**Lower limb research exoskeleton**

**Who needs it and why**
- A university robotics laboratory builds it for its own gait research, one machine a year.
- It drives the hips and knees of a healthy adult about 1.70 m tall, who balances and bears their own weight.
- Students must be able to reach the drives, wiring and sensors.

**Fit**
- Worn over clothes. Hip centres 170 mm apart.
- Hip to knee 390 to 430 mm, knee to ankle 360 to 410 mm.

**Motion of each leg**
- Hip, driven: 25° back to 90° forward.
- Knee, driven: straight to 90°.
- Ankle, undriven: toes 15° down to 35° up.
- The hip also turns the toes up to 30° out and swings 8° sideways, both undriven.

**Performance**
- 39 N m peak at each hip and knee.
- 17 N m continuous at each, in sessions of 20 minutes.
- At least 170°/s at each driven joint.
- Hip, knee and ankle angles resolved to 0.5° or finer.

**Mass**
- Whole machine up to 28 kg.
- Everything that moves with one leg, from the thigh down, up to 6 kg.

**Power and safety**
- Rated 48 V, 720 W. The room has an isolated 48 V floor supply that gives up to 1.5 kW.
- A stop control in the wearer's hand removes motor power. Releasing it must not restart the machine.

**Environment**
- Dry indoor laboratory, level floor, room temperature.
- Research use under the laboratory's own safety review; no product certification.

**Cost**
- Materials, bought parts and outside work below 12,000 US dollars for the one machine.

# The design

**Where the motors can sit**

The leg's 6 kg decides the layout. Plates, pivots, cuffs and foot tally to about 5 kg a leg. A gear motor of the right class weighs 1.12 kg, so two of them at the joints bring the leg to about 7.2 kg, and leaving out the pulleys saves only a few hundred grams. All four motors therefore go on a back frame. A belt down the leg would have to twist as the hip turns and swings. A rope in a Bowden sheath keeps its length while the sheath bends, so each driven joint gets a pair of ropes, one for each direction.

Sheaths cost torque. With friction of 0.07 over 350° of bends, e^(-0.07 × 6.1) leaves 65%. The gear motor gives 15 N m at 66 rpm and 30 N m at peak. With equal wheels the joint gets 9.8 N m continuous, too little. At 3:1 it turns at 132°/s, too slow. At 2:1, with a 35 mm drum and a 70 mm pulley, it gets 15 × 2 × 0.65 = 19.5 N m, 39 N m at peak, and 198°/s. The idle rope, held at 30 to 60 N, takes off up to 0.035 × 60 × (1/0.65 - 0.65) = 1.9 N m. One motor type serves all four joints, which also helps the cost.

The motors lie back to back across the frame, knees above hips. Gearhead and flat motor are 122 mm long, which leaves 16 mm between the two.

**Ropes that end inside their wheels**

A drum pulls 30 / 0.0175 = 1.7 kN at peak. The 2.5 mm UHMWPE braid breaks at 9 kN, a factor of 5.2. A knot would throw away about half of that, so each end is a spliced eye round a thimble left standing in the wheel. The hip's 135° takes 270° of drum, so one dead turn and 0.75 working turn lie in a single layer. The drum's flanges pass the cap's legs at 1.5 mm, less than the rope's thickness, so a slack rope can't slip in between. The cap carries a 6901 bearing, which shares the rope's load with the gearhead. Sprung sheath stops take up 12 mm of slack in the idle rope.

**A hip centre that lies inside the wearer**

The hip needs three axes through a point I can't reach. Flexion is a plain pivot beside the thigh, 146 mm outward. Sideways swing is a shaft behind the pelvis that points at the hip centre. Turning the toes out is the hard one. A vertical hinge where the swing hanger stands, 119 mm behind the hip, would carry the leg 2 × 119 × sin 15° = 62 mm off the hip at 30°. So I use a rail curved about the hip, with a carriage on ten cam followers: four above, four below and two in its slot.

For loads I take 39 N m plus 200 N at the hip, which on one leg carries the machine's other 20 kg. The rollers stand about 33 mm either side of the carriage's middle, so the loaded pair takes (39 / 0.033 + 200) / 2 = 0.69 kN, or 0.35 kN a roller if both share it equally. They don't: the 200 N acts 146 mm out from the swing shaft, and that 29 N m, on rows 25 mm apart, adds 0.58 kN to the worst roller. Whether the 6061 rail bears this or needs steel tracks has to be worked out before release. At the swing hub the moment is 39 + 200 × 0.160 = 71 N m, with the toes fully in. Its two 6001 bearings are 42 mm apart and see up to about 1.8 kN each, against a static rating near 2.4 kN. A 19 mm square spur of the waist block runs down beside each hub and carries this moment up to the waist.

The hip pulley is fixed to the carriage's inner cheek, and the sheaths end on the thigh, so the ropes pull the thigh round it. Two dowels pass the torque. At the knee the pulley is screwed to the shank with one 5 mm dowel at 27 mm: 39 / 0.027 = 1.4 kN, or 74 MPa in shear.

**Leg, foot and fit**

The links are 7.94 mm 6061 plate, thick enough to hold M5 threads for the sheath anchors. Thigh and shank each overlap in rows of holes at 10 mm pitch, giving 380 to 440 mm and 350 to 420 mm. A sliding clamp would set finer, but could slip under reversing torque. With a thigh of 400 mm or less, the calf bracket moves to holes 20 mm lower, to clear the thigh strap's buckle when the knee is fully bent.

Knee and ankle share one hub, with 6201 bearings 30 mm apart. The ankle has a tension spring instead of a motor; another 1.12 kg there would break the leg's limit. The sole plate ends under the ball of the foot, so the rubber tread and foam toe pad can bend.

One millimetre of rope stretch is 1/35 rad, or 1.6°, at a pulley. Motor sensors alone would miss the 0.5° target, so every hip, knee and ankle has its own 12 bit sensor, with steps of 0.09°.

**Frame and power**

The back plate is 6.35 mm phenolic laminate; aluminium would add roughly 0.8 kg. Aluminium uprights and a pelvis beam lie under the motor brackets and hubs, where the load enters. The frame stays open, since the room is dry and students need access. A rope could draw a finger in where it runs onto a wheel. The drum cap's legs stand about 40 mm apart, so a printed ring closes the gaps between them, held by one screw. A printed guard on the lower thigh covers each knee pulley and the ropes above it. The idlers are harder: the thigh plate passes the wheel at 1.5 mm and the bracket's spacer at 3 mm, and a guard that fits in there has to be worked out. The carriage passes the hip pulley's rim at 3 mm, too close for a cover. Blocks on the thigh could fill the gaps where its ropes run on, but with the hip fully bent the front one would lie under the carriage, so their shape has to be worked out too.

A converter makes 24 V at 30 A. Four motors take 4 × 7.2 = 28.8 A, and 57.6 A at peak, within its 60 A for 5 s. Braking at rated torque, the motors can return at most 4 × 15 × 6.9 = 414 W before their own losses, and two resistors on a heat sink take 27² / 1.65 = 442 W, but only briefly, being rated 50 W each. Braking at peak torque and full speed could exceed that. A limit on braking current and the resistors' heat over a session have yet to be worked out. The stop button has two contacts, and either one drops the relays. Only the start button picks them up again.

**Making one**

For a single machine no tool pays back. Flat links are cut on the laser, then drilled and bored on the mill. Leg brackets and cuffs are bent or rolled strip, so their holes stay clear of the bends. The hip's rails, hangers, carriages and fork plates are milled, with the seats that must agree cut in one set-up. Drums, hubs and shafts are turned. Sheath combs, encoder bridges, guards and the button box are printed.

The frame comes first, then drive units built on the bench, waist blocks, rails, electrics, legs and harness. Each rope's first eye goes in with its pulley, as it is covered once the joint is closed. The drum eyes come last: they can only be spliced after threading, with the cap off and the drum drawn out. The guards go on after that. A rope change therefore needs someone who can splice.

**Against the brief**

- Fit: lengths met, 380 to 440 and 350 to 420 mm. The hip width is fixed at 170 mm and suits no other wearer. Over clothes: the liners leave 142 mm at the thigh and 108 mm at the calf, to be tried on the wearer before the shells are rolled.
- Hip, -30° to 105°, and knee, 0° to 100°: met by their stops.
- Ankle, 20° down to 40° up; toes 35° out; swing 10°: met by their stops. With the leg fully back and the toes fully out, the thigh passes the frame by an estimated 3.7 mm, or 1.5 mm with play, and one sheath bends to about 27 mm radius. Both are to be tested, and the frame's notch or the sheath's path changed if either fails.
- 39 N m peak: missed by calculation, as the idle rope leaves about 37 N m. A 32 mm drum would give 30 × 70 / 32 × 0.65 - 1.9 = 40.8 N m at 181°/s; it has to be drawn for its higher rope pull, then tested, as sheath friction decides it.
- 17 N m for 20 minutes: 19.5 N m calculated, 17.6 N m with all four pulling, but 15.7 N m after the idle rope's drag: missed. The smaller drum would bring 17.4 N m. That is only 0.4 N m to spare, so sheath friction and heating are both to be tested.
- 170°/s: met, 198°/s at the motor's rated speed.
- Angles: met for hip flexion, knee and ankle, with 0.09° steps; missed for the hip's rotation and swing, which have no sensor. Still to be worked out are a holder for a 12 bit sensor behind each swing shaft, clear of the leads that cross there, a magnetic strip on each rail with a reader that clears the ten rollers, and four more inputs on the board.
- Whole mass: my budget is 22 kg, but a tally of the pieces comes nearer 25 kg. Both are below 28 kg; to be weighed.
- Leg: about 5 kg by tally; to be weighed.
- Supply: the motors take 28.8 × 24 = 691 W, within the converter's 720 W output. Its own loss comes on top at the 48 V side and may pass 720 W there, so the controller is set to hold the four motors to 26 A in lasting use: 26 × 24 = 624 W leaves 96 W for the loss and the logic, and each joint 19.5 × 26 / 28.8 = 17.6 N m before the drag. The peak is 1.38 kW before that loss, close to the floor supply's 1.5 kW. Both are to be tested; above 1.5 kW, the controller must cap the motors' total.
- Stop: met by the circuit; to be proved before anyone wears it. There are no brakes, so the joints lose their drive and the wearer must stand unaided. That can end in a fall, so every session is held under an overhead line to a body harness, strong enough to catch wearer and machine.
- Access: met by the open frame, except for the ropes.
- Cost: not costed, so 12,000 dollars isn't shown; the parts and outside work must be priced before release. One motor type, flat plate and no moulds serve it.

Two limits remain. A straight leg held level needs about 22 N m at the hip, above the continuous rating. On one leg with the knee bent 60°, the machine's own weight asks an estimated 38 N m of the knee, so the wearer carries part of it. Three sheaths on each side also loop up to about 390 mm out from the middle, beside the elbows and hips. The arms pass inside them and the peak torque has nothing to spare for a cover's drag, so sessions keep to a lane clear of doors and furniture, with the wearer's hands on the button box.

The model that follows doesn't yet have the 32 mm drums, the idlers' guards, the blocks at the hip pulleys or the sensors for the hip's rotation and swing. These hold up its release, and no session starts without the safety line and the clear lane.

design.py (build123d, millimetres) builds the pieces and their assembly, and ends with product, the parts list, where each made piece names the folder of its shop programs. Its other words: bodies: what moves as one, the first standing still; joins: how the copies of a body hold; joints: a tree, each at 0 in the pose drawn; stops: copies that meet at the end of a range; couples: gears, screws, belts and cables; springs: their two ends; cables: drawn only; order: each copy with the way it comes from, and how far; show: about six seconds of the product at work; yearly: how many are made in a year; spec: the ratings, loads, sizes and flows of such a product; drives: what moves each axis; balances: it walks, flies, swims or balances; tolerances: datums, sizes and fits that matter, by piece. Part 1 of 4:

FILE: design.py
"""Lower limb research exoskeleton: four gear motors on a back frame turn hips and knees through Bowden cables."""
import math
from contextlib import contextmanager
from functools import cache
from types import SimpleNamespace

from build123d import *


# ---- Stock and standard sizes
PLATE, FRAME_T, BRACKET_T, THIN_T, SOLE_T, TAB_T, CUFF_T = 7.94, 6.35, 7.94, 3.42, 4.76, 3.04, 2.66  # aluminium plate
CLEAR = {3: 3.4, 4: 4.5, 5: 5.5, 6: 6.6, 10: 11}  # clearance holes
PITCH = {3: 0.5, 4: 0.7, 5: 0.8, 6: 1, 8: 1.25, 10: 1.5}
COUNTERBORE = 11  # for an M6 cap screw
CORE = {3: 2.5, 4: 3.3, 5: 4.2, 6: 5, 10: 8.5}  # tap drills
BEARINGS = {"6001": (12, 28, 8), "6201": (12, 32, 10), "6901": (12, 24, 6)}  # bore, outside, width
FIT, PRESS, GAP, LEAD = 0.02, 0.01, 1, 0.5  # off a shaft in its seat; off a bearing's housing; between plates that pass; lead-in chamfer
THREAD_DEPTH, PIN_PRESS, RIVET_HOLE = 17, 0.03, 4.1  # PIN_PRESS: off a dowel's reamed hole
WASHERS = {"Washer M6": (12, 6.4, 1.6), "Washer M10": (20, 10.5, 2), "Wide washer M4": (12, 4.3, 1), "Wide washer M5": (15, 5.3, 1.2)}  # across, bore, thick
WEBBING, FOAM, SHELL_T = 2, 6, 3
BUCKLE_BAR, FOLD_GAP, SEWN_FOLD, RIB_TAIL = 4, 0.2, 40, 100  # the bar that a strap turns round; between its two layers; ends that are folded back
RIVET_WASHER = WASHERS["Wide washer M4"][2]

# ---- Skeleton
HIP_Y, HIP_OUT = 85, 146  # hip centre from the middle; thigh plate from the hip centre
THIGH, SHANK, ANKLE_H = 410, 360, 90
SWING_RANGE, TURN_RANGE = 10, (-3, 35)
HIP_RANGE, KNEE_RANGE, ANKLE_RANGE = (-30, 105), (0, 100), (-20, 40)  # the hip stops before the thigh meets the rail
LEAN, LEFT_THIGH = 9, 29.5
TOE_OUT, SHANK_LEAN = {"left": 18, "right": 14}, {"left": 31, "right": 37}
SIDES = {"left": -1, "right": 1}

# ---- Back frame, from the point between the hip centres: X rearward, Y to the right, Z up the back plate
BACK_X, BACK_T, BACK_HALF, BACK_Z = 176, 6.35, 141, (-32, 618)
FRONT_X, BEHIND_X = BACK_X - FRAME_T, BACK_X + BACK_T
POST_Y, TOP_Z, MID_Z = 125, 606, 359  # standoffs
STANDOFF_D, STANDOFF_L = 14, 76
REAR_X, REAR_T, REAR_Z = BEHIND_X + STANDOFF_L, 3, 335
UPRIGHT_IN, UPRIGHT_SLOT, UPRIGHT_LAND, BEAM_TOP = 110, 11, 14, 133
ROD_D, ROD_L, SLEEVE_D, SLEEVE_L, CAP_D, CAP_L, CAP_WEB = 16, 50, 28, 22, 18, 12, 5.5
SLEEVE_SEAT = 14
STAY = 12.7
STAY_X = FRONT_X - ROD_L - STAY / 2
BLOCK_X, BLOCK_Z, BLOCK_T = 88, (102, 175), 19.05
BLOCK_REAR, BLOCK_FRONT, STAY_GRIP = (115, 152), (118, 150), 38  # screw heights; block under the stay's screw
SPUR_DEEP, SPUR_TIP, SPUR_Z, SPUR_SCREWS, SPUR_THREAD = 19, 11, (-25, 24), (-17, 50), 13  # the block's spur down the pelvis beam: its tip, and where it tapers
NOTCH_HALF, NOTCH_Z, NOTCH_R = POST_Y + BLOCK_T / 2, (40, 66), 20  # back plate and pelvis beam are cut back to the spurs beside the hips; where that runs out
GUIDE_D, GUIDE_BORE, GUIDE_X, GUIDE_SEAT = 12, 9, 148, 8
LUG_X, LUG_Z, LUG_H, LUG_SCREW = 138, 270, 25.4, 287
COMB_Z, COMB_PITCH, COMB_FIN = 207, 19, 3
COMB_SLOTS, COMB_SLOT = {"knee": (-7, 41), "hip": (8, 34)}, (24, 9)  # rearward and outward of the stay; long, wide
WAIST_Z, WAIST_H, WAIST_SCREWS = 196, 168, [(y, z) for y in (-23, 23) for z in (134, 240)]
WAIST_BEAM_Z, BELT_Z, BELT_W = (108, 160), 197, 25
RISER_W, RISER_TOP, RISER_ROOT, RISER_WINDOW = 64, 249, 22, (212, 28, 56)  # the beam's arm up the shell's back; its window's height, width and length
WAIST_FLAT, WAIST_R, WAIST_SIDE = 50, 98, 22
BELT_SIDE, BELT_FRONT_R, BELT_GAP, BUCKLE_L = 24, 66, 14, 56
CLIP_Z = (150, 245)
STRAP_W, STRAP_END_Z = 30, 265
SHOULDER_FLAT, SHOULDER_R, SHOULDER_PAD_W, SHOULDER_PAD_BACK = 60, 85, 50, 30
PAD_W, PAD_Z, PAD_T, PAD_VENT = 200, (310, 570), 20, (190, 30)  # vents between the ribs
RIB_Y, RIB_T, RIB_DEPTH = (-87, 0, 87), 25, 76  # foam ribs, which bring the pad forward of the stays
BUNDLE_Z, BEAM_SCREWS = 30, [(0, 46), (-44, 46)]  # the screws of the cable clips
BACK_WINDOWS = [(-58, 524, 96, 138), (58, 524, 96, 138), (-44, 382, 60, 116), (44, 382, 60, 116), (0, 215, 60, 170), (-83, 225, 44, 170), (83, 225, 44, 170),
                (-85, 90, 50, 56), (85, 90, 50, 56), (0, 90, 80, 56), (0, 6, 94, 50)]  # y, z, wide, high

# ---- Drive units, from the motor's face outward
DRUM_X, DRUM_Z, MOTOR_Y = BEHIND_X + 37, {"knee": 523, "hip": 434}, 130
GEAR_D, GEAR_L, MOTOR_D, MOTOR_L = 52, 79, 60, 43  # three stages on a flat motor
PILOT_D, PILOT_H, MOTOR_PCD = 32, 3, 40  # 52 mm planetary gearhead's face
OUTPUT_D, OUTPUT_L, COLLAR_D, COLLAR_Z = 12, 37, 15, 4
FEATHER_W, FEATHER_L, FEATHER_Z, FEATHER_SEAT, KEYWAY = 4, 25, 17.5, 3.5, 7.8  # DIN 6885 key; its seat and its way from the axis
MOTOR_NM, MOTOR_PEAK, MOTOR_RPM = 15, 30, 66
ROPE_YIELD = 0.65  # polyethylene rope in a PTFE liner, friction 0.07, through 350 degrees of bends
MOUNT_R, MOUNT_SCREW, RECESS = 36, 22, 1.5
COVER_D, COVER_BORE, COVER_TOP, COVER_WALL, COVER_PCD, COVER_LEG = 66, 51, 42, 11, 58, 16
COVER_SCREWS, COVER_EYE, COVER_RELIEF = (0, 105, -105), 9, (21, 37.5)  # the magnet's hole; room over the inner ring: across, up to
COVER_BOSS, COVER_RECESS = 30, 8  # round its bearing
GUARD_T, GUARD_GAP = 2, 1.5  # printed guards: their wall; off what turns beside it
DRUM_GUARD_L, DRUM_GUARD_OPEN, DRUM_GUARD_SCREW, DRUM_GUARD_SPOT = COVER_TOP - 1 - PLATE, (194, 234.5), 36.5, 0.3  # open: the angles that it leaves to the bracket's post
DRUM_GUARD_Z = PLATE + DRUM_GUARD_L / 2
ROPE_D, SHEATH_D, DRUM_PITCH, PULLEY_PITCH = 2.5, 6, 35, 70
RATIO = PULLEY_PITCH / DRUM_PITCH
DRUM_D, DRUM_HUB, DRUM_Z1, DRUM_Z2, DRUM_PLAY = 48, 20, 10, 30.4, 0.2  # the flanges pass the cap closer than a rope is thick
DRUM_GROOVES, DRUM_GROOVE_W, SEAT_Z = {"return": 15.45, "pull": 24.95}, 8.5, {"return": 16.7, "pull": 23.7}
DRUM_WAYS = {"return": (169, -1), "pull": (191, 1)}  # where a rope leaves its groove, and which way it runs to its eye
DEAD_WRAP, DRUM_LEAD = 360, 3  # what always stays on the drum; from turn to turn, beside the splice
SEAT_TOP, SEAT_WALL = 34, 8  # the bracket's post for both sheaths
TENSIONER_D, TENSIONER_L, TENSIONER_NOSE, TAKE_UP, SOCKET = 10, 36, 8, 12, 10
ROPE_HOLE, MAGNET = 3.2, (6, 3)
WAY_R, WAY_W, WAY_TURN, MOUTH_D = 6.5, 4, 62, 7  # a rope's bend from a groove to its spliced eye
EYE_L, THIMBLE_D, THIMBLE_L, THIMBLE_TIP = 12, 5, 6, 0.6  # the eye's throat and the thimble's tip, from the middle of its round end
SENSORS = {"Drum sensor": (30, 6, 8.5), "Hip sensor": (42, 8, 17.5)}  # across, high, screw radius

# ---- Hubs and shafts of swing, knee and ankle
JOINT_HUB = SimpleNamespace(name="Joint", bearing="6201", length=32, d=40, bore=29, flange=60, pcd=50)  # length: beyond the plate
SWING_HUB = SimpleNamespace(name="Swing", bearing="6001", length=42, d=36, bore=25, flange=56, pcd=46)
HUB_FLANGE_T, SPACER_BORE = 5, 12.2
HEAD_D, HEAD_H, SHAFT_THREAD, SHAFT_WASHER, NOSE_D, NOSE_FLAT, NOSE_L = 18, 3, 12, 3, 6, 5.5, 13
RELIEF_D, RELIEF_W, KEY, KEY_DEPTH, SHAFT_BORE = 6.4, 2, 5, 4, 38  # the thread's relief; the socket for a hexagon key, and how deep its pilot runs on
PIN_D, PIN_L, PIN_R, SLOT_W = 8, 16, 27, 8.4
DOWEL_D, DOWEL_SLIP, DOWELS = 5, 5.01, {"Fork dowel": 36, "Bracket dowel": 36, "Rail dowel": 20, "Pulley dowel": 14}  # DOWEL_SLIP: the reamed hole of the piece that comes off
DOWEL_GRIP = DOWELS["Pulley dowel"] / 2  # in a pulley, and in the plate that carries it
BRIDGE_Z, BRIDGE_T, BRIDGE_SINK, ENCODER_D, ENCODER_L, ENCODER_PCD, GROMMET_Z = 40, 4, 3.5, 38, 25, 30, 16

# ---- Hip
HANGER_T, HANGER_SCREW, STOP_Z, STOP_D, STOP_L = 15.88, 24, 42, 20, 58
STOP_SPIGOT, STOP_FOOT, STOP_BORE, STOP_THREAD = (14, 6), (26, 5), (13, 32), 24  # across, long
HANGER_X = FRONT_X - SWING_HUB.length - GAP - HANGER_T / 2
HANGER_HEAD, HANGER_HEAD_T, HANGER_FRONT = 38, 10, HANGER_X - HANGER_T / 2  # its head is as wide as the rail
HEAD_SCREWS, HEAD_DOWEL = (8, 31), 20  # from its front
RAIL_IN, RAIL_OUT, RAIL_R, RAIL_SLOT, RAIL_Z, RAIL_T, RAIL_NOSE = 128, 166, 145, 13.1, 63.1, 22.2, -29
RAIL_WINDOWS = ((0, 19, 34), (51, 18, 26))  # outward of the hip, wide, long
ROLLER_D, ROLLER_W, ROLLER_STUD, ROLLER_PLAY = 13, 10, 13, 0.05  # cam followers CF5
ROLLER_THREAD, ROLLER_BORE = 7.5, (5.02, 6)  # the threaded end of a CF5 stud; the reamed seat of its plain shank
BAR_IN, BAR_OUT, BAR_ARC, BAR_T, BAR_LIFT = 138, 152, 17, 12.7, 0.5  # the bars over and under the slot that carry them
INNER_ARC, OUTER_ARC, SLOT_ARC, CLAMP_ARC, SLOT_BAR_W = 15, 11.5, 13, 5, 12  # rollers and screws from the carriage's middle
STOP_BOLTS, STOP_WASHER, TAB_TURN = (TURN_RANGE[0] - BAR_ARC - 4, TURN_RANGE[1] + BAR_ARC + 4), 4, 25
CARRIAGE_HALF, CARRIAGE_Z, FORK_T, FORK_SCREWS, FORK_Z = 20, (40, 49.5, RAIL_Z - BAR_LIFT), 9.53, 11, 44.5
WEB_HALF, CHEEK_HALF, CHEEK_SCREWS, CHEEK_LEDGE, CHEEK_SINK = 18, 24, 18, 2, (9.5, 5.5)  # the screws down into the cheek's top edge
PULLEY_D, PULLEY_T, PULLEY_GROOVE, PULLEY_GROOVE_W, PULLEY_HOLE = 74, 12, 2.4, 3.6, 9  # a groove takes the rope where its splice thickens it
HIP_PULLEY_SCREWS, HIP_PULLEY_DOWELS, HIP_PULLEY_R = (-14, 56), (-38, 90), 26
HIP_WAYS = ((45, -1), (103, 1))  # where the bending and the straightening rope leave their grooves, and which way they run
HIP_SEAT, HIP_FLANGE, HIP_FLANGE_T, HIP_PCD = 15, 34, 4, 25

# ---- Leg, from each link's upper axis: x rearward, u outward, z up the link
FACE = PLATE / 2
U_LOWER_THIGH, U_UPPER_SHANK, U_LOWER_SHANK = PLATE, 2 * PLATE + GAP, PLATE + GAP
U_PULLEY = -FACE - GAP - PULLEY_T / 2
U_CHEEK, U_HIP_PLATE = U_PULLEY - PULLEY_T / 2, FACE + GAP  # the fork's inner faces
ROW_PITCH, LAP_X = 10, (-12, 14)
THIGH_LAP, THIGH_SET = (-235, -265), (380, 440)  # lap screws; shortest and longest setting
SHANK_LAP, SHANK_SET = (-185, -215), (350, 420)
KNEE_PIN, KNEE_SCREW = 135, 22
KNEE_WAYS = ((150, -1), (25, 1))
KNEE_DOWEL, KNEE_DOWEL_DEEP = (0, -27), 8.5  # passes the pulley's torque to the shank
KNEE_POCKETS, KNEE_POCKET_D, KNEE_POCKET_DEEP, KNEE_POCKET_R = (220, 320), 16, 10, 22  # lightening, in its back
KNEE_GUARD_TOP, KNEE_GUARD_LOW, KNEE_GUARD_SCREWS, KNEE_GUARD_GRIP = 88, 47, [(0, 60), (0, 80)], 10  # low: the bent shank passes under its wall up to here; grip: under a screw's head
ANCHOR_L, ANCHOR_W, ANCHOR_H, ANCHOR_LOW, ANCHOR_SCREW = 31.75, 12.7, 22.2, 7, 10
ADJUSTER_OUT, ADJUSTER_HEAD, ADJUSTER_L, HIP_LOOP = 6, 14, 25, 56  # HIP_LOOP: radius of the straightening sheath's turn behind the hip
IDLER, IDLER_D, IDLER_PITCH, IDLER_T, IDLER_EXIT = (-40, -182), 56, 50, 11, 150
IDLER_LIP, AXLE_FOOT, AXLE_SHOULDER, AXLE_THREAD = 21, 24, 16, 13
IDLER_PRESS = 0.025  # off the wheel's seat, as its bearing's outer ring turns under the rope's load; a 6201 with C3 clearance
BRACKET_W, BRACKET_R, SHANK_BRACKET_W, SPACER_SCREW, SIDE_SCREW = 32, 12, 28, 12, 150
THIGH_SPACER, CALF_SPACER = (27, IDLER[1]), (0, -122)
CALF_SET = 20  # with a thigh of 400 or less the calf bracket sits so much lower, and clears the thigh strap at the knee's stop
SPACER_W, THIGH_SCREW, THIGH_DOWEL = 18, 27, 17  # from the spacer's middle
SPARE_D, SPARE_HOLES = 3.4, {"Upper thigh": [(0, -162)], "Lower thigh": [(x, z) for x in (22, 31) for z in (35, 50, 65)]}
THIGH_REACH, CALF_REACH, SHANK_REACH, BRACKET_TAIL = 196, 137, 110, 16  # from the spacer to the bend
THIGH_ACROSS, CALF_ACROSS, SHANK_ACROSS, CUFF_END = 104, 110, 108, 17
STUD_D, STUD_L, STUD_THREAD, STUD_FOOT, STUD_SCREW, THIN_NUT = 16, 55, 40, (36, 5), 12.5, 5
CUFF_BOLTS = {"Thigh": (80, 97), "Calf": (50, 75)}  # bolt's length; from bracket to shell, set 9 either way
CUFF_FLAT, CUFF_SIDE, CUFF_TAIL, RIVET_EDGE = 15, 30, 24, 7
CUFFS = {"Thigh": (62, 64, 50), "Calf": (45, 60, 38)}  # inside radius, height, strap width
CUFF_DROP = {"Thigh": 14, "Calf": 0}  # below its stud, so that the shell clears the rail at the hip's stop
SHIN_H, SHIN_T, SHIN_FOAM, SHIN_WRAP = 80, 2, 10, 50  # the padded guard under the calf strap's buckle
SHANK_BRACKETS, END_HOLES = (-228, -290), (10, 7)  # two spare holes, from the end and the middle of each
SPRING_TOP, SPRING_FOOT, SPRING_U, SPRING_D, SPRING_WIRE, SPRING_FREE, SPRING_COILS = 95, (55, 25), 12.5, 12, 1.4, 88, 46
SPRING_POST_D, SPRING_POST_L, HOOK_ROOT, HOOK_Z, HOOK_W = 10, 15, 8.6, 8, 3
TREAD_T, INSOLE_T, SOLE_SCREWS, TOE_GAP = 6, 5, (-30, 0, 30), 1
TREAD_WINDOW, TAB_WINDOW = (150, 44), (30, 34, 24)  # under the arch; between the gussets: inward, long, wide
GUSSET_L, GUSSET_H, GUSSET_SCREW = 50, 38, 8  # its screws from its two tips
HEEL, HEEL_R, ARCH, BALL, BALL_R, TOE, TOE_R = (36, 108), 42, 82, 170, 52, 195, 42  # arch, ball and toe from the heel's centre
FOOT_STRAPS = {"Foot strap": (143, 50, 48, (-13, 13), 28), "Instep strap": (97, 25, 70, (0,), 3)}  # from the heel's centre, wide, clear height, screws, tail down the side
FOOT_STRAP_R, HEEL_STRAP_W, HEEL_STRAP_R, HEEL_STRAP_Z = 24, 25, 38, 30
STRAP_TUCK, TUCK_SCREW = 17, 8  # a strap's end and its screw, from the edge of the sole
SOLE_TOP = TREAD_T + SOLE_T - ANKLE_H

# ---- Electrics
CASE_W, CASE_H, CASE_D, CASE_Z = 110, 186, 50, 215
CASE_SCREWS = [(y, z) for y in (-40, 40) for z in (-75, 75)]
CASE_SIDE_HOLE = (12, 6, 10)  # from its base, wide, long
BOARD_W, BOARD_H, BOARD_T, BOARD_CORNER, BOARD_Z, BOARD_LIFT = 120, 180, 1.6, 3, 150, 5
BOARD_X = BEHIND_X + CASE_D + BOARD_LIFT
BOARD_ON_CASE, BOARD_ON_PLATE = [(y, z) for y in (-50, 50) for z in (83, -20)], [(-50, -83), (50, -83)]
PLUGS = {"supply": (-4, -82), "box": (-30, -82), "controller": (30, -88), "brake": (0, 83), "cut-out": (-39, 83),
         "left power": (-20, 83), "right power": (20, 83), "left drivers": (-52, 58), "right drivers": (52, 58),
         "left drums": (-52, 30), "right drums": (52, 30), "left leg": (-52, 4), "right leg": (52, 4)}
DRIVER, DRIVER_Y, DRIVER_Z, DRIVER_SCREW = 50, {"knee": 28, "hip": 84}, 536, 20
LEAD_WINDOW, REAR_WINDOWS = (478, 200, 36), [(400, 216, 94), (579, 216, 26)]  # height, wide, high
RESISTOR, RESISTOR_Y, RESISTOR_FOOT, RESISTOR_SCREWS = (16, 50, 16), (-34, 34), (29, 2.5), [(-11, -20), (11, 20)]  # 50 W aluminium cases
SINK_W, SINK_H, SINK_T, SINK_Z, SINK_LIFT = 220, 64, 2.66, 356, 5  # their heat sink, which stands off the back plate
SINK_X, SINK_SCREWS = BEHIND_X + SINK_LIFT + SINK_T, [(y, z) for y in (-104, 104) for z in (-24, 24)]
CUT_OUT, CUT_OUT_FOOT, CUT_OUT_SCREWS = (16, 11, 30), 0.8, [(0, -12), (0, 12)]  # KSD301 thermostat: across, high, over its tabs
TETHER_D, BUNDLE_D, CLIP_T, CONNECTOR = 6.5, 11, 1, (16, 8, 40)
TIE_D, TIE_Z = 2, (181, 204, 246, 264)  # cable ties round the frame's left edge
BOX_L, BOX_W, BOX_H, BOX_WALL, LID_T, BOX_SCREW, BOX_AT, BOX_TILT = 110, 70, 52, 2, 3, 6, (-285, -25, 1110), 22
BUTTON_D, BUTTON_X = 16, {"Start button": -30, "Mode button": 0, "Stop button": 32}  # 16 mm panel buttons

X, Y, Z = Vector(1, 0, 0), Vector(0, 1, 0), Vector(0, 0, 1)
UP, DOWN = (Align.CENTER, Align.CENTER, Align.MIN), (Align.CENTER, Align.CENTER, Align.MAX)


def sin(degrees):
    return math.sin(math.radians(degrees))


def cos(degrees):
    return math.cos(math.radians(degrees))


def polar(r, angle, centre=(0, 0)):
    return centre[0] + r * cos(angle), centre[1] + r * sin(angle)


def ring_of(pcd, count, start=0):
    return [polar(pcd / 2, start + 360 * k / count) for k in range(count)]


def both(points):
    """The points and their mirror images across the middle."""
    return [(s * a, b) for a, b in points for s in (-1, 1)]


def housing(kind, press=PRESS):
    """The bore that a bearing is pressed into, and its depth."""
    return BEARINGS[kind][1] - press, BEARINGS[kind][2]


def rope_run(radius, heading, hand, length, centre=(0, 0)):
    """Where a rope leaves a wheel along heading (hand 1: unwinding anticlockwise), and where it is after length."""
    tangent = polar(radius, heading - 90 * hand, centre)
    return SimpleNamespace(tangent=tangent, anchor=polar(length, heading, tangent), heading=heading, hand=hand)


def anchor_holes(run):
    return [polar(s * ANCHOR_SCREW, run.heading + 90, run.anchor) for s in (-1, 1)]


HIP_EXTEND = rope_run(PULLEY_PITCH / 2, -55, -1, 54)
HIP_FLEX = rope_run(IDLER_PITCH / 2, IDLER_EXIT, -1, IDLER_PITCH / 2 * cos(180 - IDLER_EXIT) / sin(IDLER_EXIT), IDLER)
KNEE_FLEX = rope_run(PULLEY_PITCH / 2, 90, 1, 105)
KNEE_EXTEND = rope_run(PULLEY_PITCH / 2, 76, -1, 104)
DRUM_RUNS = {"pull": rope_run(DRUM_PITCH / 2, 180, -1, DRUM_X - BEHIND_X), "return": rope_run(DRUM_PITCH / 2, 248, 1, 40)}


# ---- Sketches and features that many pieces share

def wrapped(*discs):
    """An outline drawn anticlockwise round discs (x, y, radius); a negative radius is an inside corner."""
    sides = []
    for (x0, y0, r0), (x1, y1, r1) in zip(discs, discs[1:] + discs[:1]):
        sides.append(math.degrees(math.atan2(y1 - y0, x1 - x0) + math.asin((r0 - r1) / math.hypot(x1 - x0, y1 - y0))) - 90)
    with BuildSketch(mode=Mode.PRIVATE) as sketch:
        with BuildLine():
            for k, (x, y, r) in enumerate(discs):
                x1, y1, r1 = discs[(k + 1) % len(discs)]
                sweep = (sides[k] - sides[k - 1]) % 360 - 360 * (r < 0)
                ThreePointArc(*[polar(r, sides[k - 1] + sweep * f, (x, y)) for f in (0, 0.5, 1)])
                Line(polar(r, sides[k], (x, y)), polar(r1, sides[k], (x1, y1)))
        make_face()
    return sketch.sketch


def arc_slot_through(points, width):
    with BuildSketch(mode=Mode.PRIVATE) as sketch:
        SlotArc(Edge.make_three_point_arc(*points), width)
    return sketch.sketch


def arc_slot(radius, start, end, width):
    return arc_slot_through([polar(radius, a) for a in (start, (start + end) / 2, end)], width)


def half_section(*corners):
    """Half of a turned piece's section through (radius, z) corners; a third number chamfers that corner."""
    points = []
    for k, (r, z, *edge) in enumerate(corners):
        here = Vector(r, z)
        near = [Vector(*corners[j % len(corners)][:2]) for j in (k - 1, k + 1)]
        points += [here + (p - here).normalized() * edge[0] for p in near] if edge else [here]
    with BuildSketch(Plane.XZ, mode=Mode.PRIVATE) as sketch:
        Polygon(*points, align=None)
    return sketch.sketch


def groove(rim, root, middle, width):
    """Corners of a rope groove, for a section that climbs along the rim."""
    return [(rim, middle - width / 2), (root, middle - width / 2), (root, middle + width / 2), (rim, middle + width / 2)]


def through(d, points):
    with Locations(*points):
        Hole(d / 2)


def blind(d, depth, points, face):
    with Locations(face), Locations(*points):
        Cylinder(d / 2, depth, align=DOWN, mode=Mode.SUBTRACT)


def tapped(size, depth, points, face):
    blind(size, depth, points, face)
    blind(CORE[size], depth + 3 * PITCH[size], points, face)


def side(origin, outward, along=None):
    """A face to drill from, with its own x."""
    return Plane(origin, x_dir=along, z_dir=outward) if along else Plane(origin, z_dir=outward)


def strip_path(steps, t, way=1):
    """Stations (x, z, heading) along a strip's underside. steps: straight, (angle, inside radius), straight and so on."""
    x = z = heading = 0
    stations = [(0, 0, 0)]
    for step in steps:
        if isinstance(step, tuple):
            angle, radius = step
            under = radius + t if angle > 0 else -radius
            centre = polar(under, heading + 90, (x, z))
            for part in (0.5, 1):
                x, z = polar(under, heading - 90 + angle * part, centre)
                stations.append((x, z, heading + angle * part))
            heading += angle
        else:
            x, z = polar(step, heading, (x, z))
            stations.append((x, z, heading))
    return [(way * x, z, way * a) for x, z, a in stations]


def strip_section(ahead, behind, t):
    """The edge view of a bent strip that runs both ways from a straight on z = 0."""
    stations = strip_path(behind, t, -1)[:0:-1] + strip_path(ahead, t)[1:]
    rims = [[polar(lift, a + 90, (x, z)) for x, z, a in stations] for lift in (0, t)]
    with BuildSketch(Plane.XZ, mode=Mode.PRIVATE) as sketch:
        with BuildLine():
            for rim in rims:
                for k in range(0, len(rim) - 1, 3):
                    Line(rim[k], rim[k + 1])
                    if k + 3 < len(rim):
                        ThreePointArc(*rim[k + 1:k + 4])
            for end in (0, -1):
                Line(rims[0][end], rims[1][end])
        make_face()
    return sketch.sketch


def bent(name):
    """Feature: the strip of that name, with its corners rounded."""
    strip = STRIPS[name]
    solid = extrude(strip_section(strip.ahead, strip.behind, strip.t), amount=strip.width / 2, both=True)
    if strip.corner:
        fillet([e for e in solid.edges().filter_by(GeomType.LINE) if abs(e.length - strip.t) < 1e-4], strip.corner)


def strip_of(t, width, ahead, behind=None, corner=0):
    return SimpleNamespace(t=t, width=width, ahead=ahead, behind=behind or ahead, corner=corner)


def bracket_strip(reach, across, width, t=BRACKET_T, tail=BRACKET_TAIL):
    return strip_of(t, width, [reach, (90, BRACKET_R), across], [tail + t], 4)


def folded(straight, sense=-1):
    """A strap's steps round its buckle's bar and back onto itself, to the far end of a straight; sense 1 folds it toward its upper face."""
    lead, slope = 2.5, 45
    ramp = (BUCKLE_BAR - FOLD_GAP - 3 * WEBBING * (1 - cos(slope))) / sin(slope)
    return [(180 * sense, BUCKLE_BAR / 2), lead, (slope * sense, WEBBING), ramp, (-slope * sense, WEBBING), straight - lead - 3 * WEBBING * sin(slope) - ramp * cos(slope)]


def over(radius):
    """The inside radius of a strap's tail, where it lies on a bend of the strap."""
    return radius + WEBBING + FOLD_GAP


def half_strap(width, half, radius, tail, *rest):
    """One side of a buckled strap, from the buckle's mouth round to where it is so far from the middle. Its tail comes back round the corner, and runs on so far."""
    straight, inside = half - radius - BUCKLE_L / 2, BUCKLE_L / 2 - BELT_GAP
    return strip_of(WEBBING, width, [straight, (90, radius), *rest], [inside, *folded(inside + straight), (-90, over(radius)), tail])


SHOULDER_STEPS = [11, (90, 4), SHOULDER_FLAT, (90, SHOULDER_R), BUCKLE_L / 2 - BELT_GAP + 2]  # up from the rod, over the shoulder and down into the buckle


def rib_steps():
    """Up from the stay, forward under the arm, up through the buckle and back."""
    slope, loop, tuck = 45, 40, 8
    end_x, end_z, _ = strip_path(SHOULDER_STEPS, WEBBING)[-1]

    def path(ribs, chest):
        return [15, (slope, tuck), ribs, (-slope, loop), chest]

    x, z, _ = strip_path(path(0, 0), WEBBING)[-1]
    ribs = (end_z - WEBBING - z) / sin(slope)
    chest = TOP_Z + end_x - 2 * BELT_GAP - STRAP_END_Z - x - ribs * cos(slope)
    return [*path(ribs, chest), *folded(chest, 1), (slope, over(loop)), RIB_TAIL]


BELT_R = WAIST_R + SHELL_T
BELT_FRONT = WAIST_FLAT + BELT_R - BELT_FRONT_R - BELT_GAP
BELT_STEPS = [WAIST_FLAT, (90, BELT_R), FRAME_T + BELT_SIDE, (90, BELT_FRONT_R), BELT_FRONT]  # from behind the waist beam to the buckle
SHIN_R = CUFFS["Calf"][0] - CUFF_FLAT - SHIN_T
STRIPS = {
    "Thigh bracket": bracket_strip(THIGH_REACH, THIGH_ACROSS, BRACKET_W, tail=THIGH_SCREW + 1),
    "Calf bracket": bracket_strip(CALF_REACH, CALF_ACROSS, BRACKET_W),
    "Shank bracket": bracket_strip(SHANK_REACH, SHANK_ACROSS, SHANK_BRACKET_W, THIN_T),
    "Rail tab": strip_of(TAB_T, 19, [15, (90, 4), 48], [9.5], 9),
    "Waist shell": strip_of(SHELL_T, WAIST_H, [WAIST_FLAT, (90, WAIST_R), WAIST_SIDE], corner=15),
    "Waist pad": strip_of(FOAM, WAIST_H - 8, [WAIST_FLAT, (90, WAIST_R - FOAM), 3]),
    "Waist belt": strip_of(WEBBING, BELT_W, BELT_STEPS + folded(SEWN_FOLD + BELT_GAP), BELT_STEPS + folded(BELT_FRONT) + [(-85, over(BELT_FRONT_R)), 2]),
    "Shoulder strap": strip_of(WEBBING, STRAP_W, SHOULDER_STEPS + folded(SHOULDER_STEPS[-1]) + [(-round(math.degrees(SEWN_FOLD / SHOULDER_R)), over(SHOULDER_R)), 2], [15]),
    "Shin guard": strip_of(SHIN_T, SHIN_H, [2 * CUFF_FLAT + CUFF_T, (SHIN_WRAP, SHIN_R), 0.5]),
    "Shin pad": strip_of(SHIN_FOAM, SHIN_H + 8, [2 * CUFF_FLAT + CUFF_T, (SHIN_WRAP + 15, SHIN_R - SHIN_FOAM), 0.5]),
    "Shoulder pad": strip_of(FOAM, SHOULDER_PAD_W, [SHOULDER_PAD_BACK, (75, SHOULDER_R - FOAM), 0.5], [SHOULDER_PAD_BACK]),
    "Rib strap": strip_of(WEBBING, STRAP_W, rib_steps(), [15]),
    "Heel stay": strip_of(WEBBING, HEEL_STRAP_W, [TUCK_SCREW, (90, WEBBING), SOLE_T - WEBBING + INSOLE_T + HEEL_STRAP_Z + HEEL_STRAP_W / 2], [STRAP_TUCK - TUCK_SCREW]),
    "Heel strap": strip_of(WEBBING, HEEL_STRAP_W, [BALL_R + 2 * WEBBING - HEEL_STRAP_R, (90, HEEL_STRAP_R),
                                                   HEEL_R + 2 * WEBBING - HEEL_STRAP_R + FOOT_STRAPS["Instep strap"][0] + FOOT_STRAPS["Instep strap"][1] / 2]),
}
for limb, (radius, height, webbing) in CUFFS.items():
    STRIPS[f"{limb} cuff"] = strip_of(CUFF_T, height, [CUFF_FLAT, (90, radius), CUFF_SIDE], corner=12)
    STRIPS[f"{limb} liner"] = strip_of(FOAM, height + 4, [CUFF_FLAT, (90, radius - FOAM), CUFF_SIDE - 4])
    STRIPS[f"{limb} strap"] = half_strap(webbing, CUFF_FLAT + radius + CUFF_T, radius - CUFF_FLAT, CUFF_TAIL, CUFF_FLAT + CUFF_T + CUFF_SIDE)
for strap, (_, webbing, height, _, tail) in FOOT_STRAPS.items():
    STRIPS[strap] = half_strap(webbing, BALL_R + WEBBING, FOOT_STRAP_R, tail, height + INSOLE_T + SOLE_T - FOOT_STRAP_R - WEBBING, (90, WEBBING), STRAP_TUCK)


# ---- Back frame

STANDOFFS = [(-POST_Y, TOP_Z), (POST_Y, TOP_Z), (0, TOP_Z), (-POST_Y, MID_Z), (POST_Y, MID_Z)]
MOUNT_SCREWS = [(MOTOR_Y + FACE, z + s * MOUNT_SCREW) for z in DRUM_Z.values() for s in (-1, 1)]
UPRIGHT_SCREWS = [(POST_Y, z) for z in (BLOCK_REAR[1], LUG_SCREW, MID_Z, TOP_Z)]
BEAM_BOLTS, STOP_POSTS = both([(POST_Y, z) for z in (*SPUR_SCREWS, BUNDLE_Z, BLOCK_REAR[0])]), both([(HIP_Y, STOP_Z)])


def notched_outline(*top):
    """Back plate or pelvis beam, from the upper corners of its right half. With the leg back and the toe out, thigh and sheath pass in the notch."""
    right = [(NOTCH_HALF - 10, BACK_Z[0] + 10, 10), (NOTCH_HALF + NOTCH_R, NOTCH_Z[0], -NOTCH_R), (BACK_HALF - NOTCH_R, NOTCH_Z[1], NOTCH_R), *top]
    return wrapped(*right, *[(-x, y, r) for x, y, r in right[::-1]])


def upright_slots(*middles):
    """Lightening slots between an upright's screws"""
    heights = sorted(z for _, z in UPRIGHT_SCREWS + MOUNT_SCREWS)
    with BuildSketch(mode=Mode.PRIVATE) as sketch:
        for below, above in zip(heights, heights[1:]):
            with Locations(*[(y, (below + above) / 2) for y in middles]):
                SlotOverall(above - below - 2 * UPRIGHT_LAND, UPRIGHT_SLOT, rotation=90)
    return sketch.sketch


@cache
def make_back_plate():
    with BuildPart() as part:
        extrude(notched_outline((BACK_HALF - 10, BACK_Z[1] - 10, 10)), amount=BACK_T, dir=Z)
        with BuildSketch():
            for y, z, wide, high in BACK_WINDOWS:
                with Locations((y, z)):
                    RectangleRounded(wide, high, 12)
        extrude(amount=BACK_T, mode=Mode.SUBTRACT)
        extrude(upright_slots(-POST_Y, POST_Y), amount=BACK_T, mode=Mode.SUBTRACT)
        through(CLEAR[6], both(UPRIGHT_SCREWS) + [(0, TOP_Z)] + BEAM_BOLTS + BEAM_SCREWS)
        through(CLEAR[4], both(MOUNT_SCREWS) + [(y, CASE_Z + z) for y, z in CASE_SCREWS])
        through(CLEAR[3], [(y, BOARD_Z + z) for y, z in BOARD_ON_PLATE])
        through(3, [(y, SINK_Z + z) for y, z in SINK_SCREWS])
        through(CLEAR[10], STOP_POSTS)
        through(52, both([(HIP_Y, 0)]))  # room for the swing hubs' ends
    return part.part


@cache
def make_rear_plate():
    with BuildPart() as part:
        with BuildSketch(), Locations((0, (REAR_Z + BACK_Z[1]) / 2)):
            RectangleRounded(2 * BACK_HALF, BACK_Z[1] - REAR_Z, 10)
        extrude(amount=REAR_T)
        through(CLEAR[6] + 0.4, STANDOFFS)
        through(CLEAR[3], [(y + k * DRIVER_SCREW, z + k * DRIVER_SCREW) for y, z in both([(y, DRIVER_Z) for y in DRIVER_Y.values()]) for k in (-1, 1)])
        with BuildSketch():
            with Locations((0, LEAD_WINDOW[0])):
                SlotOverall(*LEAD_WINDOW[1:])
            for z, wide, high in REAR_WINDOWS:  # air for the brake resistors and the motors
                with Locations((0, z)):
                    RectangleRounded(wide, high, 12)
        extrude(amount=REAR_T, mode=Mode.SUBTRACT)
    return part.part


@cache
def make_upright():
    """Stiffens the back plate's edge under the motor brackets."""
    low, top, r = BEAM_TOP + 1, BACK_Z[1], 5
    with BuildPart() as part:
        extrude(wrapped((UPRIGHT_IN + r, low + r, r), (BACK_HALF - r, low + r, r), (BACK_HALF - 10, top - 10, 10), (UPRIGHT_IN + r, top - r, r)), amount=FRAME_T / 2, both=True)
        extrude(upright_slots(POST_Y), amount=FRAME_T, both=True, mode=Mode.SUBTRACT)
        through(CLEAR[6], UPRIGHT_SCREWS)
        through(CLEAR[4], MOUNT_SCREWS)
    return part.part


@cache
def make_pelvis_beam():
    waist, r = STOP_Z + 16, 5
    top = [(BACK_HALF - r, BEAM_TOP - r, r), (UPRIGHT_IN + r, BEAM_TOP - r, r), (UPRIGHT_IN - 25, waist + 25, -25)]
    with BuildPart() as part:
        extrude(notched_outline(*top), amount=FRAME_T / 2, both=True)
        with BuildSketch():  # lightening window
            with Locations(BACK_WINDOWS[-1][:2]):
                RectangleRounded(*BACK_WINDOWS[-1][2:], 12)
        extrude(amount=PLATE, both=True, mode=Mode.SUBTRACT)
        through(SWING_HUB.d, both([(HIP_Y, 0)]))
        through(4, both([(HIP_Y + x, y) for x, y in ring_of(SWING_HUB.pcd, 4, 45)]))
        through(STOP_SPIGOT[0], STOP_POSTS)
        through(CLEAR[6], BEAM_BOLTS)
        through(6, BEAM_SCREWS)
    return part.part


def tube(d, bore, length, edge=LEAD):
    with BuildPart() as part:
        Cylinder(d / 2, length, align=UP)
        if edge:
            chamfer(part.edges().filter_by(GeomType.CIRCLE), edge)
        Hole(bore / 2)
    return part.part


@cache
def make_standoff():
    with BuildPart() as part:
        Cylinder(STANDOFF_D / 2, STANDOFF_L, align=UP)
        chamfer(part.edges().filter_by(GeomType.CIRCLE), LEAD)
        for face in (side((0, 0, 0), -Z), Plane.XY.offset(STANDOFF_L)):
            tapped(6, THREAD_DEPTH, [(0, 0)], face)
    return part.part


@cache
def make_shoulder_rod():
    """Its sleeve is trapped between the step and the back stay."""
    step = ROD_L - SLEEVE_L - 0.3
    with BuildPart() as part:
        revolve(half_section((0, 0), (ROD_D / 2, 0, LEAD), (ROD_D / 2, step), ((SLEEVE_SEAT - 0.1) / 2, step), ((SLEEVE_SEAT - 0.1) / 2, ROD_L, LEAD), (0, ROD_L)), Axis.Z)
        for face in (side((0, 0, 0), -Z), Plane.XY.offset(ROD_L)):
            tapped(6, THREAD_DEPTH, [(0, 0)], face)
    return part.part


@cache
def make_rod_sleeve():
    return tube(SLEEVE_D, SLEEVE_SEAT, SLEEVE_L, 4)


@cache
def make_rod_cap():
    with BuildPart() as part:
        revolve(half_section((CLEAR[6] / 2, 0), (CAP_D / 2, 0, LEAD), (CAP_D / 2, CAP_L, 2), (COUNTERBORE / 2, CAP_L), (COUNTERBORE / 2, CAP_WEB), (CLEAR[6] / 2, CAP_WEB)), Axis.Z)
    return part.part


@cache
def make_back_stay():
    """Props the shoulder rod on the waist block."""
    foot, face = BLOCK_Z[1], side((-STAY / 2, 0, 0), -X, Z)
    with BuildPart() as part:
        Box(STAY, STAY, TOP_Z + 10 - foot, align=UP)
        tapped(6, 14, [(0, 0)], side((0, 0, 0), -Z))
        blind(CLEAR[6], STAY, [(TOP_Z - foot, 0)], face)
        blind(4, STAY, [(COMB_Z + k * COMB_PITCH / 2 - foot, 0) for k in (-1, 1)], face)
        blind(5, STAY, [(STRAP_END_Z - foot, 0)], face)
    return part.part


@cache
def make_waist_block():
    """In the frame's X and Z, its thickness across the back. Its spur runs down the pelvis beam behind the rail, and takes the hip's torque from beside the hub."""
    (low, top), middle, (tip, taper), r, root = BLOCK_Z, sum(BLOCK_Z) / 2, SPUR_Z, 3, 7
    spur = FRONT_X - SPUR_DEEP
    with BuildPart() as part:
        extrude(wrapped((FRONT_X - r, tip + r, r), (FRONT_X - r, top - r, r), (BLOCK_X + r, top - r, r), (BLOCK_X + r, low + r, r),
                        (spur - root, low - root, -root), (spur + root, taper, root), (FRONT_X - SPUR_TIP + r, tip + r, r)), amount=BLOCK_T / 2, both=True)
        with BuildSketch(), Locations((135, middle - 3)):
            SlotOverall(48, 16, rotation=90)
        extrude(amount=BLOCK_T, both=True, mode=Mode.SUBTRACT)
        through(CLEAR[6], [(99, middle - 4), (99, top - 10)])
        rear = side((FRONT_X, 0, 0), X, Y)
        tapped(6, SPUR_THREAD, [(z, 0) for z in (*BLOCK_REAR, SPUR_SCREWS[1], BUNDLE_Z)], rear)
        blind(6, SPUR_DEEP, [(SPUR_SCREWS[0], 0)], rear)
        tapped(6, 13, [(z, 0) for z in BLOCK_FRONT], side((BLOCK_X, 0, 0), -X, Y))
        blind(CLEAR[6], STAY_GRIP, [(STAY_X, 0)], side((0, top, 0), Y, X))
        blind(COUNTERBORE, top - low - STAY_GRIP, [(STAY_X, 0)], side((0, low, 0), -Y, X))
        blind(GUIDE_D, GUIDE_SEAT, [(GUIDE_X, 0)], side((0, top, 0), Y, X))
    return part.part


@cache
def make_rod_lug():
    with BuildPart() as part:
        with BuildSketch(), Locations(((LUG_X + FRONT_X) / 2, 0)):
            RectangleRounded(FRONT_X - LUG_X, BLOCK_T, 3)
        extrude(amount=LUG_H)
        blind(GUIDE_D, GUIDE_SEAT, [(GUIDE_X, 0)], side((0, 0, 0), -Z, X))
        tapped(6, THREAD_DEPTH, [(0, 0)], side((FRONT_X, 0, LUG_SCREW - LUG_Z), X))
    return part.part


@cache
def make_waist_rod():
    return tube(GUIDE_D - 0.05, GUIDE_BORE, LUG_Z - BLOCK_Z[1] + 2 * GUIDE_SEAT - 0.4)


@cache
def make_sheath_comb():
    """Three fins on a square sleeve; their slots let the two return sheaths slant outward past the waist. y is outward."""
    sleeve, bore = 20, STAY + 0.4
    with BuildPart() as part:
        Box(sleeve, sleeve, 2 * COMB_PITCH + COMB_FIN)
        with Locations(*[(-7, 24, k * COMB_PITCH) for k in (-1, 0, 1)]):
            Box(46, 68, COMB_FIN)
        fillet(part.edges().filter_by(Axis.Z).group_by(Axis.Y)[-1], 5)
        with Locations(((bore - STAY) / 2, 0, 0)):
            Box(bore, bore, 60, mode=Mode.SUBTRACT)
        with BuildSketch(), Locations(*COMB_SLOTS.values()):
            SlotOverall(*COMB_SLOT, rotation=90)
        extrude(amount=2 * COMB_PITCH, both=True, mode=Mode.SUBTRACT)
        blind(CLEAR[4], 5, [(s * COMB_PITCH / 2, 0) for s in (-1, 1)], side((-sleeve / 2, 0, 0), -X, Z))
    return part.part


@cache
def make_waist_beam():
    """Its riser backs the shell above and below the belt, and the belt passes behind it: push and pull both go into the metal."""
    (low, top), end, half, r = WAIST_BEAM_Z, POST_Y + BLOCK_T / 2, RISER_W / 2, 6
    right = [(end - r, low + r, r), (end - r, top - r, r), (half + RISER_ROOT, top + RISER_ROOT, -RISER_ROOT), (half - r, RISER_TOP - r, r)]
    with BuildPart() as part:
        extrude(wrapped(*right, *[(-x, y, r) for x, y, r in right[::-1]]), amount=FRAME_T, dir=Z)
        with BuildSketch(), Locations((0, RISER_WINDOW[0])):
            RectangleRounded(*RISER_WINDOW[1:], 12)
        extrude(amount=FRAME_T, mode=Mode.SUBTRACT)
        through(CLEAR[6], both([(POST_Y, z) for z in BLOCK_FRONT]))
        through(5, WAIST_SCREWS)
    return part.part


# ---- Harness

def plain_strip(name, d=0, holes=(), side_d=RIVET_HOLE, side_holes=()):
    """A bent strip, with holes through the straight that it lies on, and at (y, z) through its sides."""
    strip = STRIPS[name]
    with BuildPart() as part:
        bent(name)
        if holes:
            blind(d, strip.t, holes, Plane.XY.offset(strip.t))
        if side_holes:
            with BuildSketch(Plane.YZ), Locations(*side_holes):
                Circle(side_d / 2)
            extrude(amount=2 * BACK_HALF, both=True, mode=Mode.SUBTRACT)
    return part.part


WAIST_HOLES = [(y, WAIST_Z - z) for y, z in WAIST_SCREWS]
CLIP_AT = SHELL_T + WAIST_R + WAIST_SIDE / 2 + 1  # forward of the shell's back


@cache
def make_waist_shell():
    return plain_strip("Waist shell", CLEAR[5], WAIST_HOLES, side_holes=[(WAIST_Z - z, CLIP_AT) for z in (*CLIP_Z, BELT_Z)])


@cache
def make_waist_pad():
    return plain_strip("Waist pad", 17, WAIST_HOLES)


@cache
def make_waist_belt():
    return plain_strip("Waist belt", side_holes=[(0, WEBBING + FRAME_T + CLIP_AT)])


@cache
def make_shoulder_strap():
    return plain_strip("Shoulder strap", CLEAR[6], [(0, 0)])


@cache
def make_shoulder_pad():
    return plain_strip("Shoulder pad")


@cache
def make_rib_strap():
    return plain_strip("Rib strap", CLEAR[5], [(0, 0)])


@cache
def make_back_pad():
    with BuildPart() as part:
        with BuildSketch():
            RectangleRounded(PAD_W, PAD_Z[1] - PAD_Z[0], 30)
            with Locations(*both([(RIB_Y[-1] / 2, 0)])):
                SlotOverall(*PAD_VENT, rotation=90, mode=Mode.SUBTRACT)
        extrude(amount=PAD_T)
    return part.part


@cache
def make_pad_rib():
    """x is forward of the back plate, y up it."""
    (low, top), r, shoulder = PAD_Z, 8, 60
    with BuildPart() as part:
        extrude(wrapped((r, low + r, r), (RIB_DEPTH - r, low + r, r), (RIB_DEPTH - r, top + r, r), (shoulder, top - 110, shoulder)), amount=RIB_T / 2, both=True)
    return part.part


# ---- Drive unit

def rope_way(pitch, leaves, hand, top=0, floor=0, mouth=None):
    """From its groove a rope bends inward to its spliced eye, which lies round a thimble that is left standing in the wheel. mouth: where the way opens the rim."""
    centre = polar((pitch - ROPE_D) / 2 - 0.1 - WAY_R, leaves)
    arc = [polar(WAY_R + WAY_W / 2, leaves + hand * WAY_TURN * k / 2, centre) for k in range(3)]
    heading = leaves + hand * (WAY_TURN + 90)
    return SimpleNamespace(arc=arc, heading=heading, eye=polar(EYE_L, heading, arc[-1]), tip=polar(EYE_L - THIMBLE_L, heading, arc[-1]), top=top, floor=floor, mouth=mouth)


def way_sketches(way):
    """The bend, the eye's pocket and the thimble."""
    return (arc_slot_through(way.arc, WAY_W), wrapped((*way.eye, THIMBLE_D / 2 + ROPE_HOLE), (*way.arc[-1], WAY_W / 2 + 0.1)),
            wrapped((*way.eye, THIMBLE_D / 2), (*way.tip, THIMBLE_TIP)))


def rope_slot(way):
    """Feature: a rope's way, open to one face of its wheel."""
    bend, pocket, thimble = way_sketches(way)
    with BuildSketch(mode=Mode.PRIVATE) as sketch:
        add([bend, pocket])
        add(thimble, mode=Mode.SUBTRACT)
        if way.mouth:
            with Locations(way.mouth):
                Circle(MOUTH_D / 2)
    extrude(Pos(0, 0, min(way.top, way.floor)) * sketch.sketch, amount=abs(way.top - way.floor), dir=Z, mode=Mode.SUBTRACT)


DRUM_TOP = COVER_TOP - COVER_WALL - DRUM_PLAY
DRUM_LANES = {rope: DRUM_GROOVES[rope] + end * (DRUM_GROOVE_W - PULLEY_GROOVE_W) / 2 for rope, (_, end) in DRUM_WAYS.items()}  # each rope's first turn, against its outer flange
DRUM_EYES = [rope_way(DRUM_PITCH, leaves, end, top, DRUM_LANES[rope] - end * PULLEY_GROOVE_W / 2) for (rope, (leaves, end)), top in zip(DRUM_WAYS.items(), (COLLAR_Z, DRUM_TOP))]

@cache
def make_motor_bracket():
    """For the left side, y up. Its post seats both sheaths and leans on the drum cap, so that the ropes' pull stays within the unit."""
    foot, pull, back = BEHIND_X - DRUM_X, DRUM_RUNS["pull"], DRUM_RUNS["return"]
    corner = polar(SEAT_WALL, back.heading + 90, back.anchor)
    with BuildPart() as part:
        extrude(wrapped((0, 0, MOUNT_R), (foot + 2, MOUNT_R - 2, 2), (foot + 2, 2 - MOUNT_R, 2)), amount=PLATE)
        with BuildSketch():
            Polygon((foot, pull.anchor[1] + SEAT_WALL), polar((foot - back.anchor[0]) / cos(back.heading + 90), back.heading + 90, back.anchor), corner,
                    polar(-2 * SEAT_WALL, back.heading, corner), (foot + 2 * SEAT_WALL, pull.anchor[1] + SEAT_WALL), align=None)
        extrude(amount=SEAT_TOP)
        blind(COVER_D, SEAT_TOP - PLATE + RECESS, [(0, 0)], Plane.XY.offset(SEAT_TOP))
        through(PILOT_D, [(0, 0)])
        through(CLEAR[5], ring_of(MOTOR_PCD, 4, 45))
        through(3, [polar(COVER_PCD / 2, a) for a in COVER_SCREWS])
        tapped(4, 14, [(s * MOUNT_SCREW, 0) for s in (-1, 1)], side((foot, 0, FACE), -X, Y))
        for rope, run in DRUM_RUNS.items():
            blind(6, 2 * SEAT_WALL, [(0, 0)], side((*run.anchor, SEAT_Z[rope]), Vector(*polar(1, run.heading))))
    return part.part


@cache
def make_right_motor_bracket():
    bracket = make_motor_bracket()
    with BuildPart() as part:
        mirror(bracket, Plane.XZ)
    return part.part


@cache
def make_drum():
    """For the left side, keyed to the gearhead's shaft. Each rope starts at an outer flange, and lies in one layer: a dead turn, and up to 0.75 working turn."""
    bore, root = OUTPUT_D / 2, (DRUM_PITCH - ROPE_D) / 2
    with BuildPart() as part:
        revolve(half_section((bore, COLLAR_Z, LEAD), (DRUM_HUB / 2, COLLAR_Z, LEAD), (DRUM_HUB / 2, DRUM_Z1), (DRUM_D / 2, DRUM_Z1),
                             *[c for z in DRUM_GROOVES.values() for c in groove(DRUM_D / 2, root, z, DRUM_GROOVE_W)],
                             (DRUM_D / 2, DRUM_Z2), (COLLAR_D / 2, DRUM_Z2), (COLLAR_D / 2, DRUM_TOP), (bore, DRUM_TOP)), Axis.Z)
        with Locations((KEYWAY / 2, 0, 0)):
            Box(KEYWAY, FEATHER_W, DRUM_TOP, align=UP, mode=Mode.SUBTRACT)
        for eye in DRUM_EYES:
            rope_slot(eye)
    return part.part


@cache
def make_right_drum():
    drum = make_drum()
    with BuildPart() as part:
        mirror(drum, Plane.XZ)
    return part.part


@cache
def make_drum_cap():
    """Stands over the drum on three legs and carries the shaft's outer bearing."""
    (seat, width), foot, floor, r = housing("6901"), PLATE - RECESS, COVER_TOP - COVER_WALL, (COVER_D - 0.04) / 2
    with BuildPart() as part:
        revolve(half_section((COVER_BORE / 2, foot), (r, foot, LEAD), (r, COVER_TOP, 1), (COVER_EYE / 2, COVER_TOP), (COVER_EYE / 2, COVER_RELIEF[1]),
                             (COVER_RELIEF[0] / 2, COVER_RELIEF[1]), (COVER_RELIEF[0] / 2, floor + width), (seat / 2, floor + width),
                             (seat / 2, floor, LEAD), (COVER_BORE / 2, floor)), Axis.Z)
        with BuildSketch(Plane.XY.offset(floor)):
            Circle(COVER_D)
            for a in COVER_SCREWS:
                with Locations(polar(COVER_PCD / 2, a)):
                    Rectangle(COVER_LEG, COVER_LEG, rotation=a, mode=Mode.SUBTRACT)
        extrude(amount=-floor, mode=Mode.SUBTRACT)
        with BuildSketch(Plane.XY.offset(floor)):
            Circle(COVER_BORE / 2 - LEAD)
            Circle(COVER_BOSS / 2, mode=Mode.SUBTRACT)
        extrude(amount=COVER_RECESS, mode=Mode.SUBTRACT)
        through(CLEAR[3], [polar(COVER_PCD / 2, a) for a in COVER_SCREWS])
        through(3, [(0, s * SENSORS["Drum sensor"][2]) for s in (-1, 1)])
        blind(3, 7, [(0, 0)], side((-COVER_D / 2, 0, DRUM_GUARD_SCREW), -X))
    return part.part


@cache
def make_drum_guard():
    """Closes the gaps between the cap's legs, all but where the bracket's post stands. Alike at both ends, so that it serves either side."""
    r = COVER_D / 2 + GUARD_T
    with BuildPart() as part:
        with BuildSketch():
            Circle(r)
            Circle(COVER_D / 2, mode=Mode.SUBTRACT)
            Polygon((0, 0), *[polar(2 * r, a) for a in DRUM_GUARD_OPEN], align=None, mode=Mode.SUBTRACT)
        extrude(amount=DRUM_GUARD_L / 2, both=True)
        for s in (-1, 1):
            face = side((-r - 0.2, 0, s * (DRUM_GUARD_SCREW - DRUM_GUARD_Z)), -X)
            blind(6.4, 0.2 + DRUM_GUARD_SPOT, [(0, 0)], face)
            blind(CLEAR[3], 2 * GUARD_T, [(0, 0)], face)
    return part.part


# ---- Hubs and shafts

def hub(kind):
    """A flanged housing for two bearings; its spigot fills the plate."""
    seat, width = housing(kind.bearing)
    spigot, length = (kind.d - FIT) / 2, kind.length
    with BuildPart() as part:
        revolve(half_section((seat / 2, -PLATE, LEAD), (spigot, -PLATE, LEAD), (spigot, 0), (kind.flange / 2, 0, LEAD), (kind.flange / 2, HUB_FLANGE_T, LEAD),
                             (kind.d / 2, HUB_FLANGE_T), (kind.d / 2, length, LEAD), (seat / 2, length, LEAD), (seat / 2, length - width), (kind.bore / 2, length - width),
                             (kind.bore / 2, width - PLATE), (seat / 2, width - PLATE)), Axis.Z)
        through(CLEAR[4], ring_of(kind.pcd, 4))
        if kind is JOINT_HUB:
            through(3, ring_of(kind.pcd, 2, 45))
    return part.part


def race_spacer(kind):
    return tube(16, SPACER_BORE, kind.length + PLATE - 2 * BEARINGS[kind.bearing][2], 0.3)


def shaft_end(grip, kind):
    """From under a shaft's head to the far face of its hub."""
    return grip + GAP + PLATE + kind.length


def shaft(grip, kind, nose):
    """A headed 12 mm shaft with an M8 end, which clamps its link to the inner rings."""
    r, end = (BEARINGS[kind.bearing][0] - FIT) / 2, shaft_end(grip, kind) - 0.5
    tip = end + SHAFT_THREAD
    last = [(NOSE_D / 2, tip + nose, LEAD)] if nose else []
    with BuildPart() as part:
        revolve(half_section((0, -HEAD_H), (HEAD_D / 2, -HEAD_H, LEAD), (HEAD_D / 2, 0), (r, 0), (r, end, LEAD), (RELIEF_D / 2, end),
                             (RELIEF_D / 2, end + RELIEF_W), (4, end + RELIEF_W), (4, tip - 1), (NOSE_D / 2, tip), *last, (0, tip + nose)), Axis.Z)
        with BuildSketch(Plane.XY.offset(-HEAD_H)):
            RegularPolygon(KEY / 2, 6, major_radius=False)
        extrude(amount=KEY_DEPTH, mode=Mode.SUBTRACT)
        blind(KEY, SHAFT_BORE, [(0, 0)], side((0, 0, -HEAD_H), -Z))
        if nose:
            with Locations((NOSE_FLAT, 0, tip + 0.3)):
                Box(NOSE_D, NOSE_D, nose, align=UP, mode=Mode.SUBTRACT)
    return part.part


@cache
def make_joint_hub():
    return hub(JOINT_HUB)


@cache
def make_swing_hub():
    return hub(SWING_HUB)


@cache
def make_joint_spacer():
    return race_spacer(JOINT_HUB)


@cache
def make_swing_spacer():
    return race_spacer(SWING_HUB)


@cache
def make_joint_shaft():
    return shaft(PLATE, JOINT_HUB, NOSE_L)


@cache
def make_swing_shaft():
    return shaft(HANGER_T, SWING_HUB, 0)


@cache
def make_encoder_bridge():
    """In the hub's coordinates, turned so that its two legs lie along x."""
    legs = both([(JOINT_HUB.pcd / 2, 0)])
    with BuildPart() as part:
        with BuildSketch(Plane.XY.offset(BRIDGE_Z)):
            Circle(ENCODER_D / 2 + 1)
            SlotCenterToCenter(JOINT_HUB.pcd, 9)
        extrude(amount=BRIDGE_T)
        with Locations(*[(x, y, HUB_FLANGE_T) for x, y in legs]):
            Cylinder(4.5, BRIDGE_Z - HUB_FLANGE_T, align=UP)
        through(CLEAR[3], legs + ring_of(ENCODER_PCD, 2, 90))
        blind(6.2, BRIDGE_SINK, legs, Plane.XY.offset(BRIDGE_Z + BRIDGE_T))
        through(17, [(0, 0)])
    return part.part


# ---- Hip

@cache
def make_stop_post():
    """Its spigot fills the pelvis beam, and an M10 bolt draws its foot down."""
    (spigot, deep), (foot, thick) = STOP_SPIGOT, STOP_FOOT
    with BuildPart() as part:
        revolve(half_section((0, -deep), ((spigot - FIT) / 2, -deep, LEAD), ((spigot - FIT) / 2, 0), (foot / 2, 0, LEAD), (foot / 2, thick, LEAD),
                             (STOP_D / 2, thick), (STOP_D / 2, STOP_L, LEAD), (0, STOP_L)), Axis.Z)
        tapped(10, STOP_THREAD, [(0, 0)], side((0, 0, -deep), -Z))
        blind(*STOP_BORE, [(0, 0)], Plane.XY.offset(STOP_L))
    return part.part


def head_row(x):
    return [(x, s * HANGER_SCREW) for s in (-1, 1)]


RAIL_SCREWS, RAIL_DOWELS = [p for x in HEAD_SCREWS for p in head_row(HANGER_FRONT + x)], head_row(HANGER_FRONT + HEAD_DOWEL)
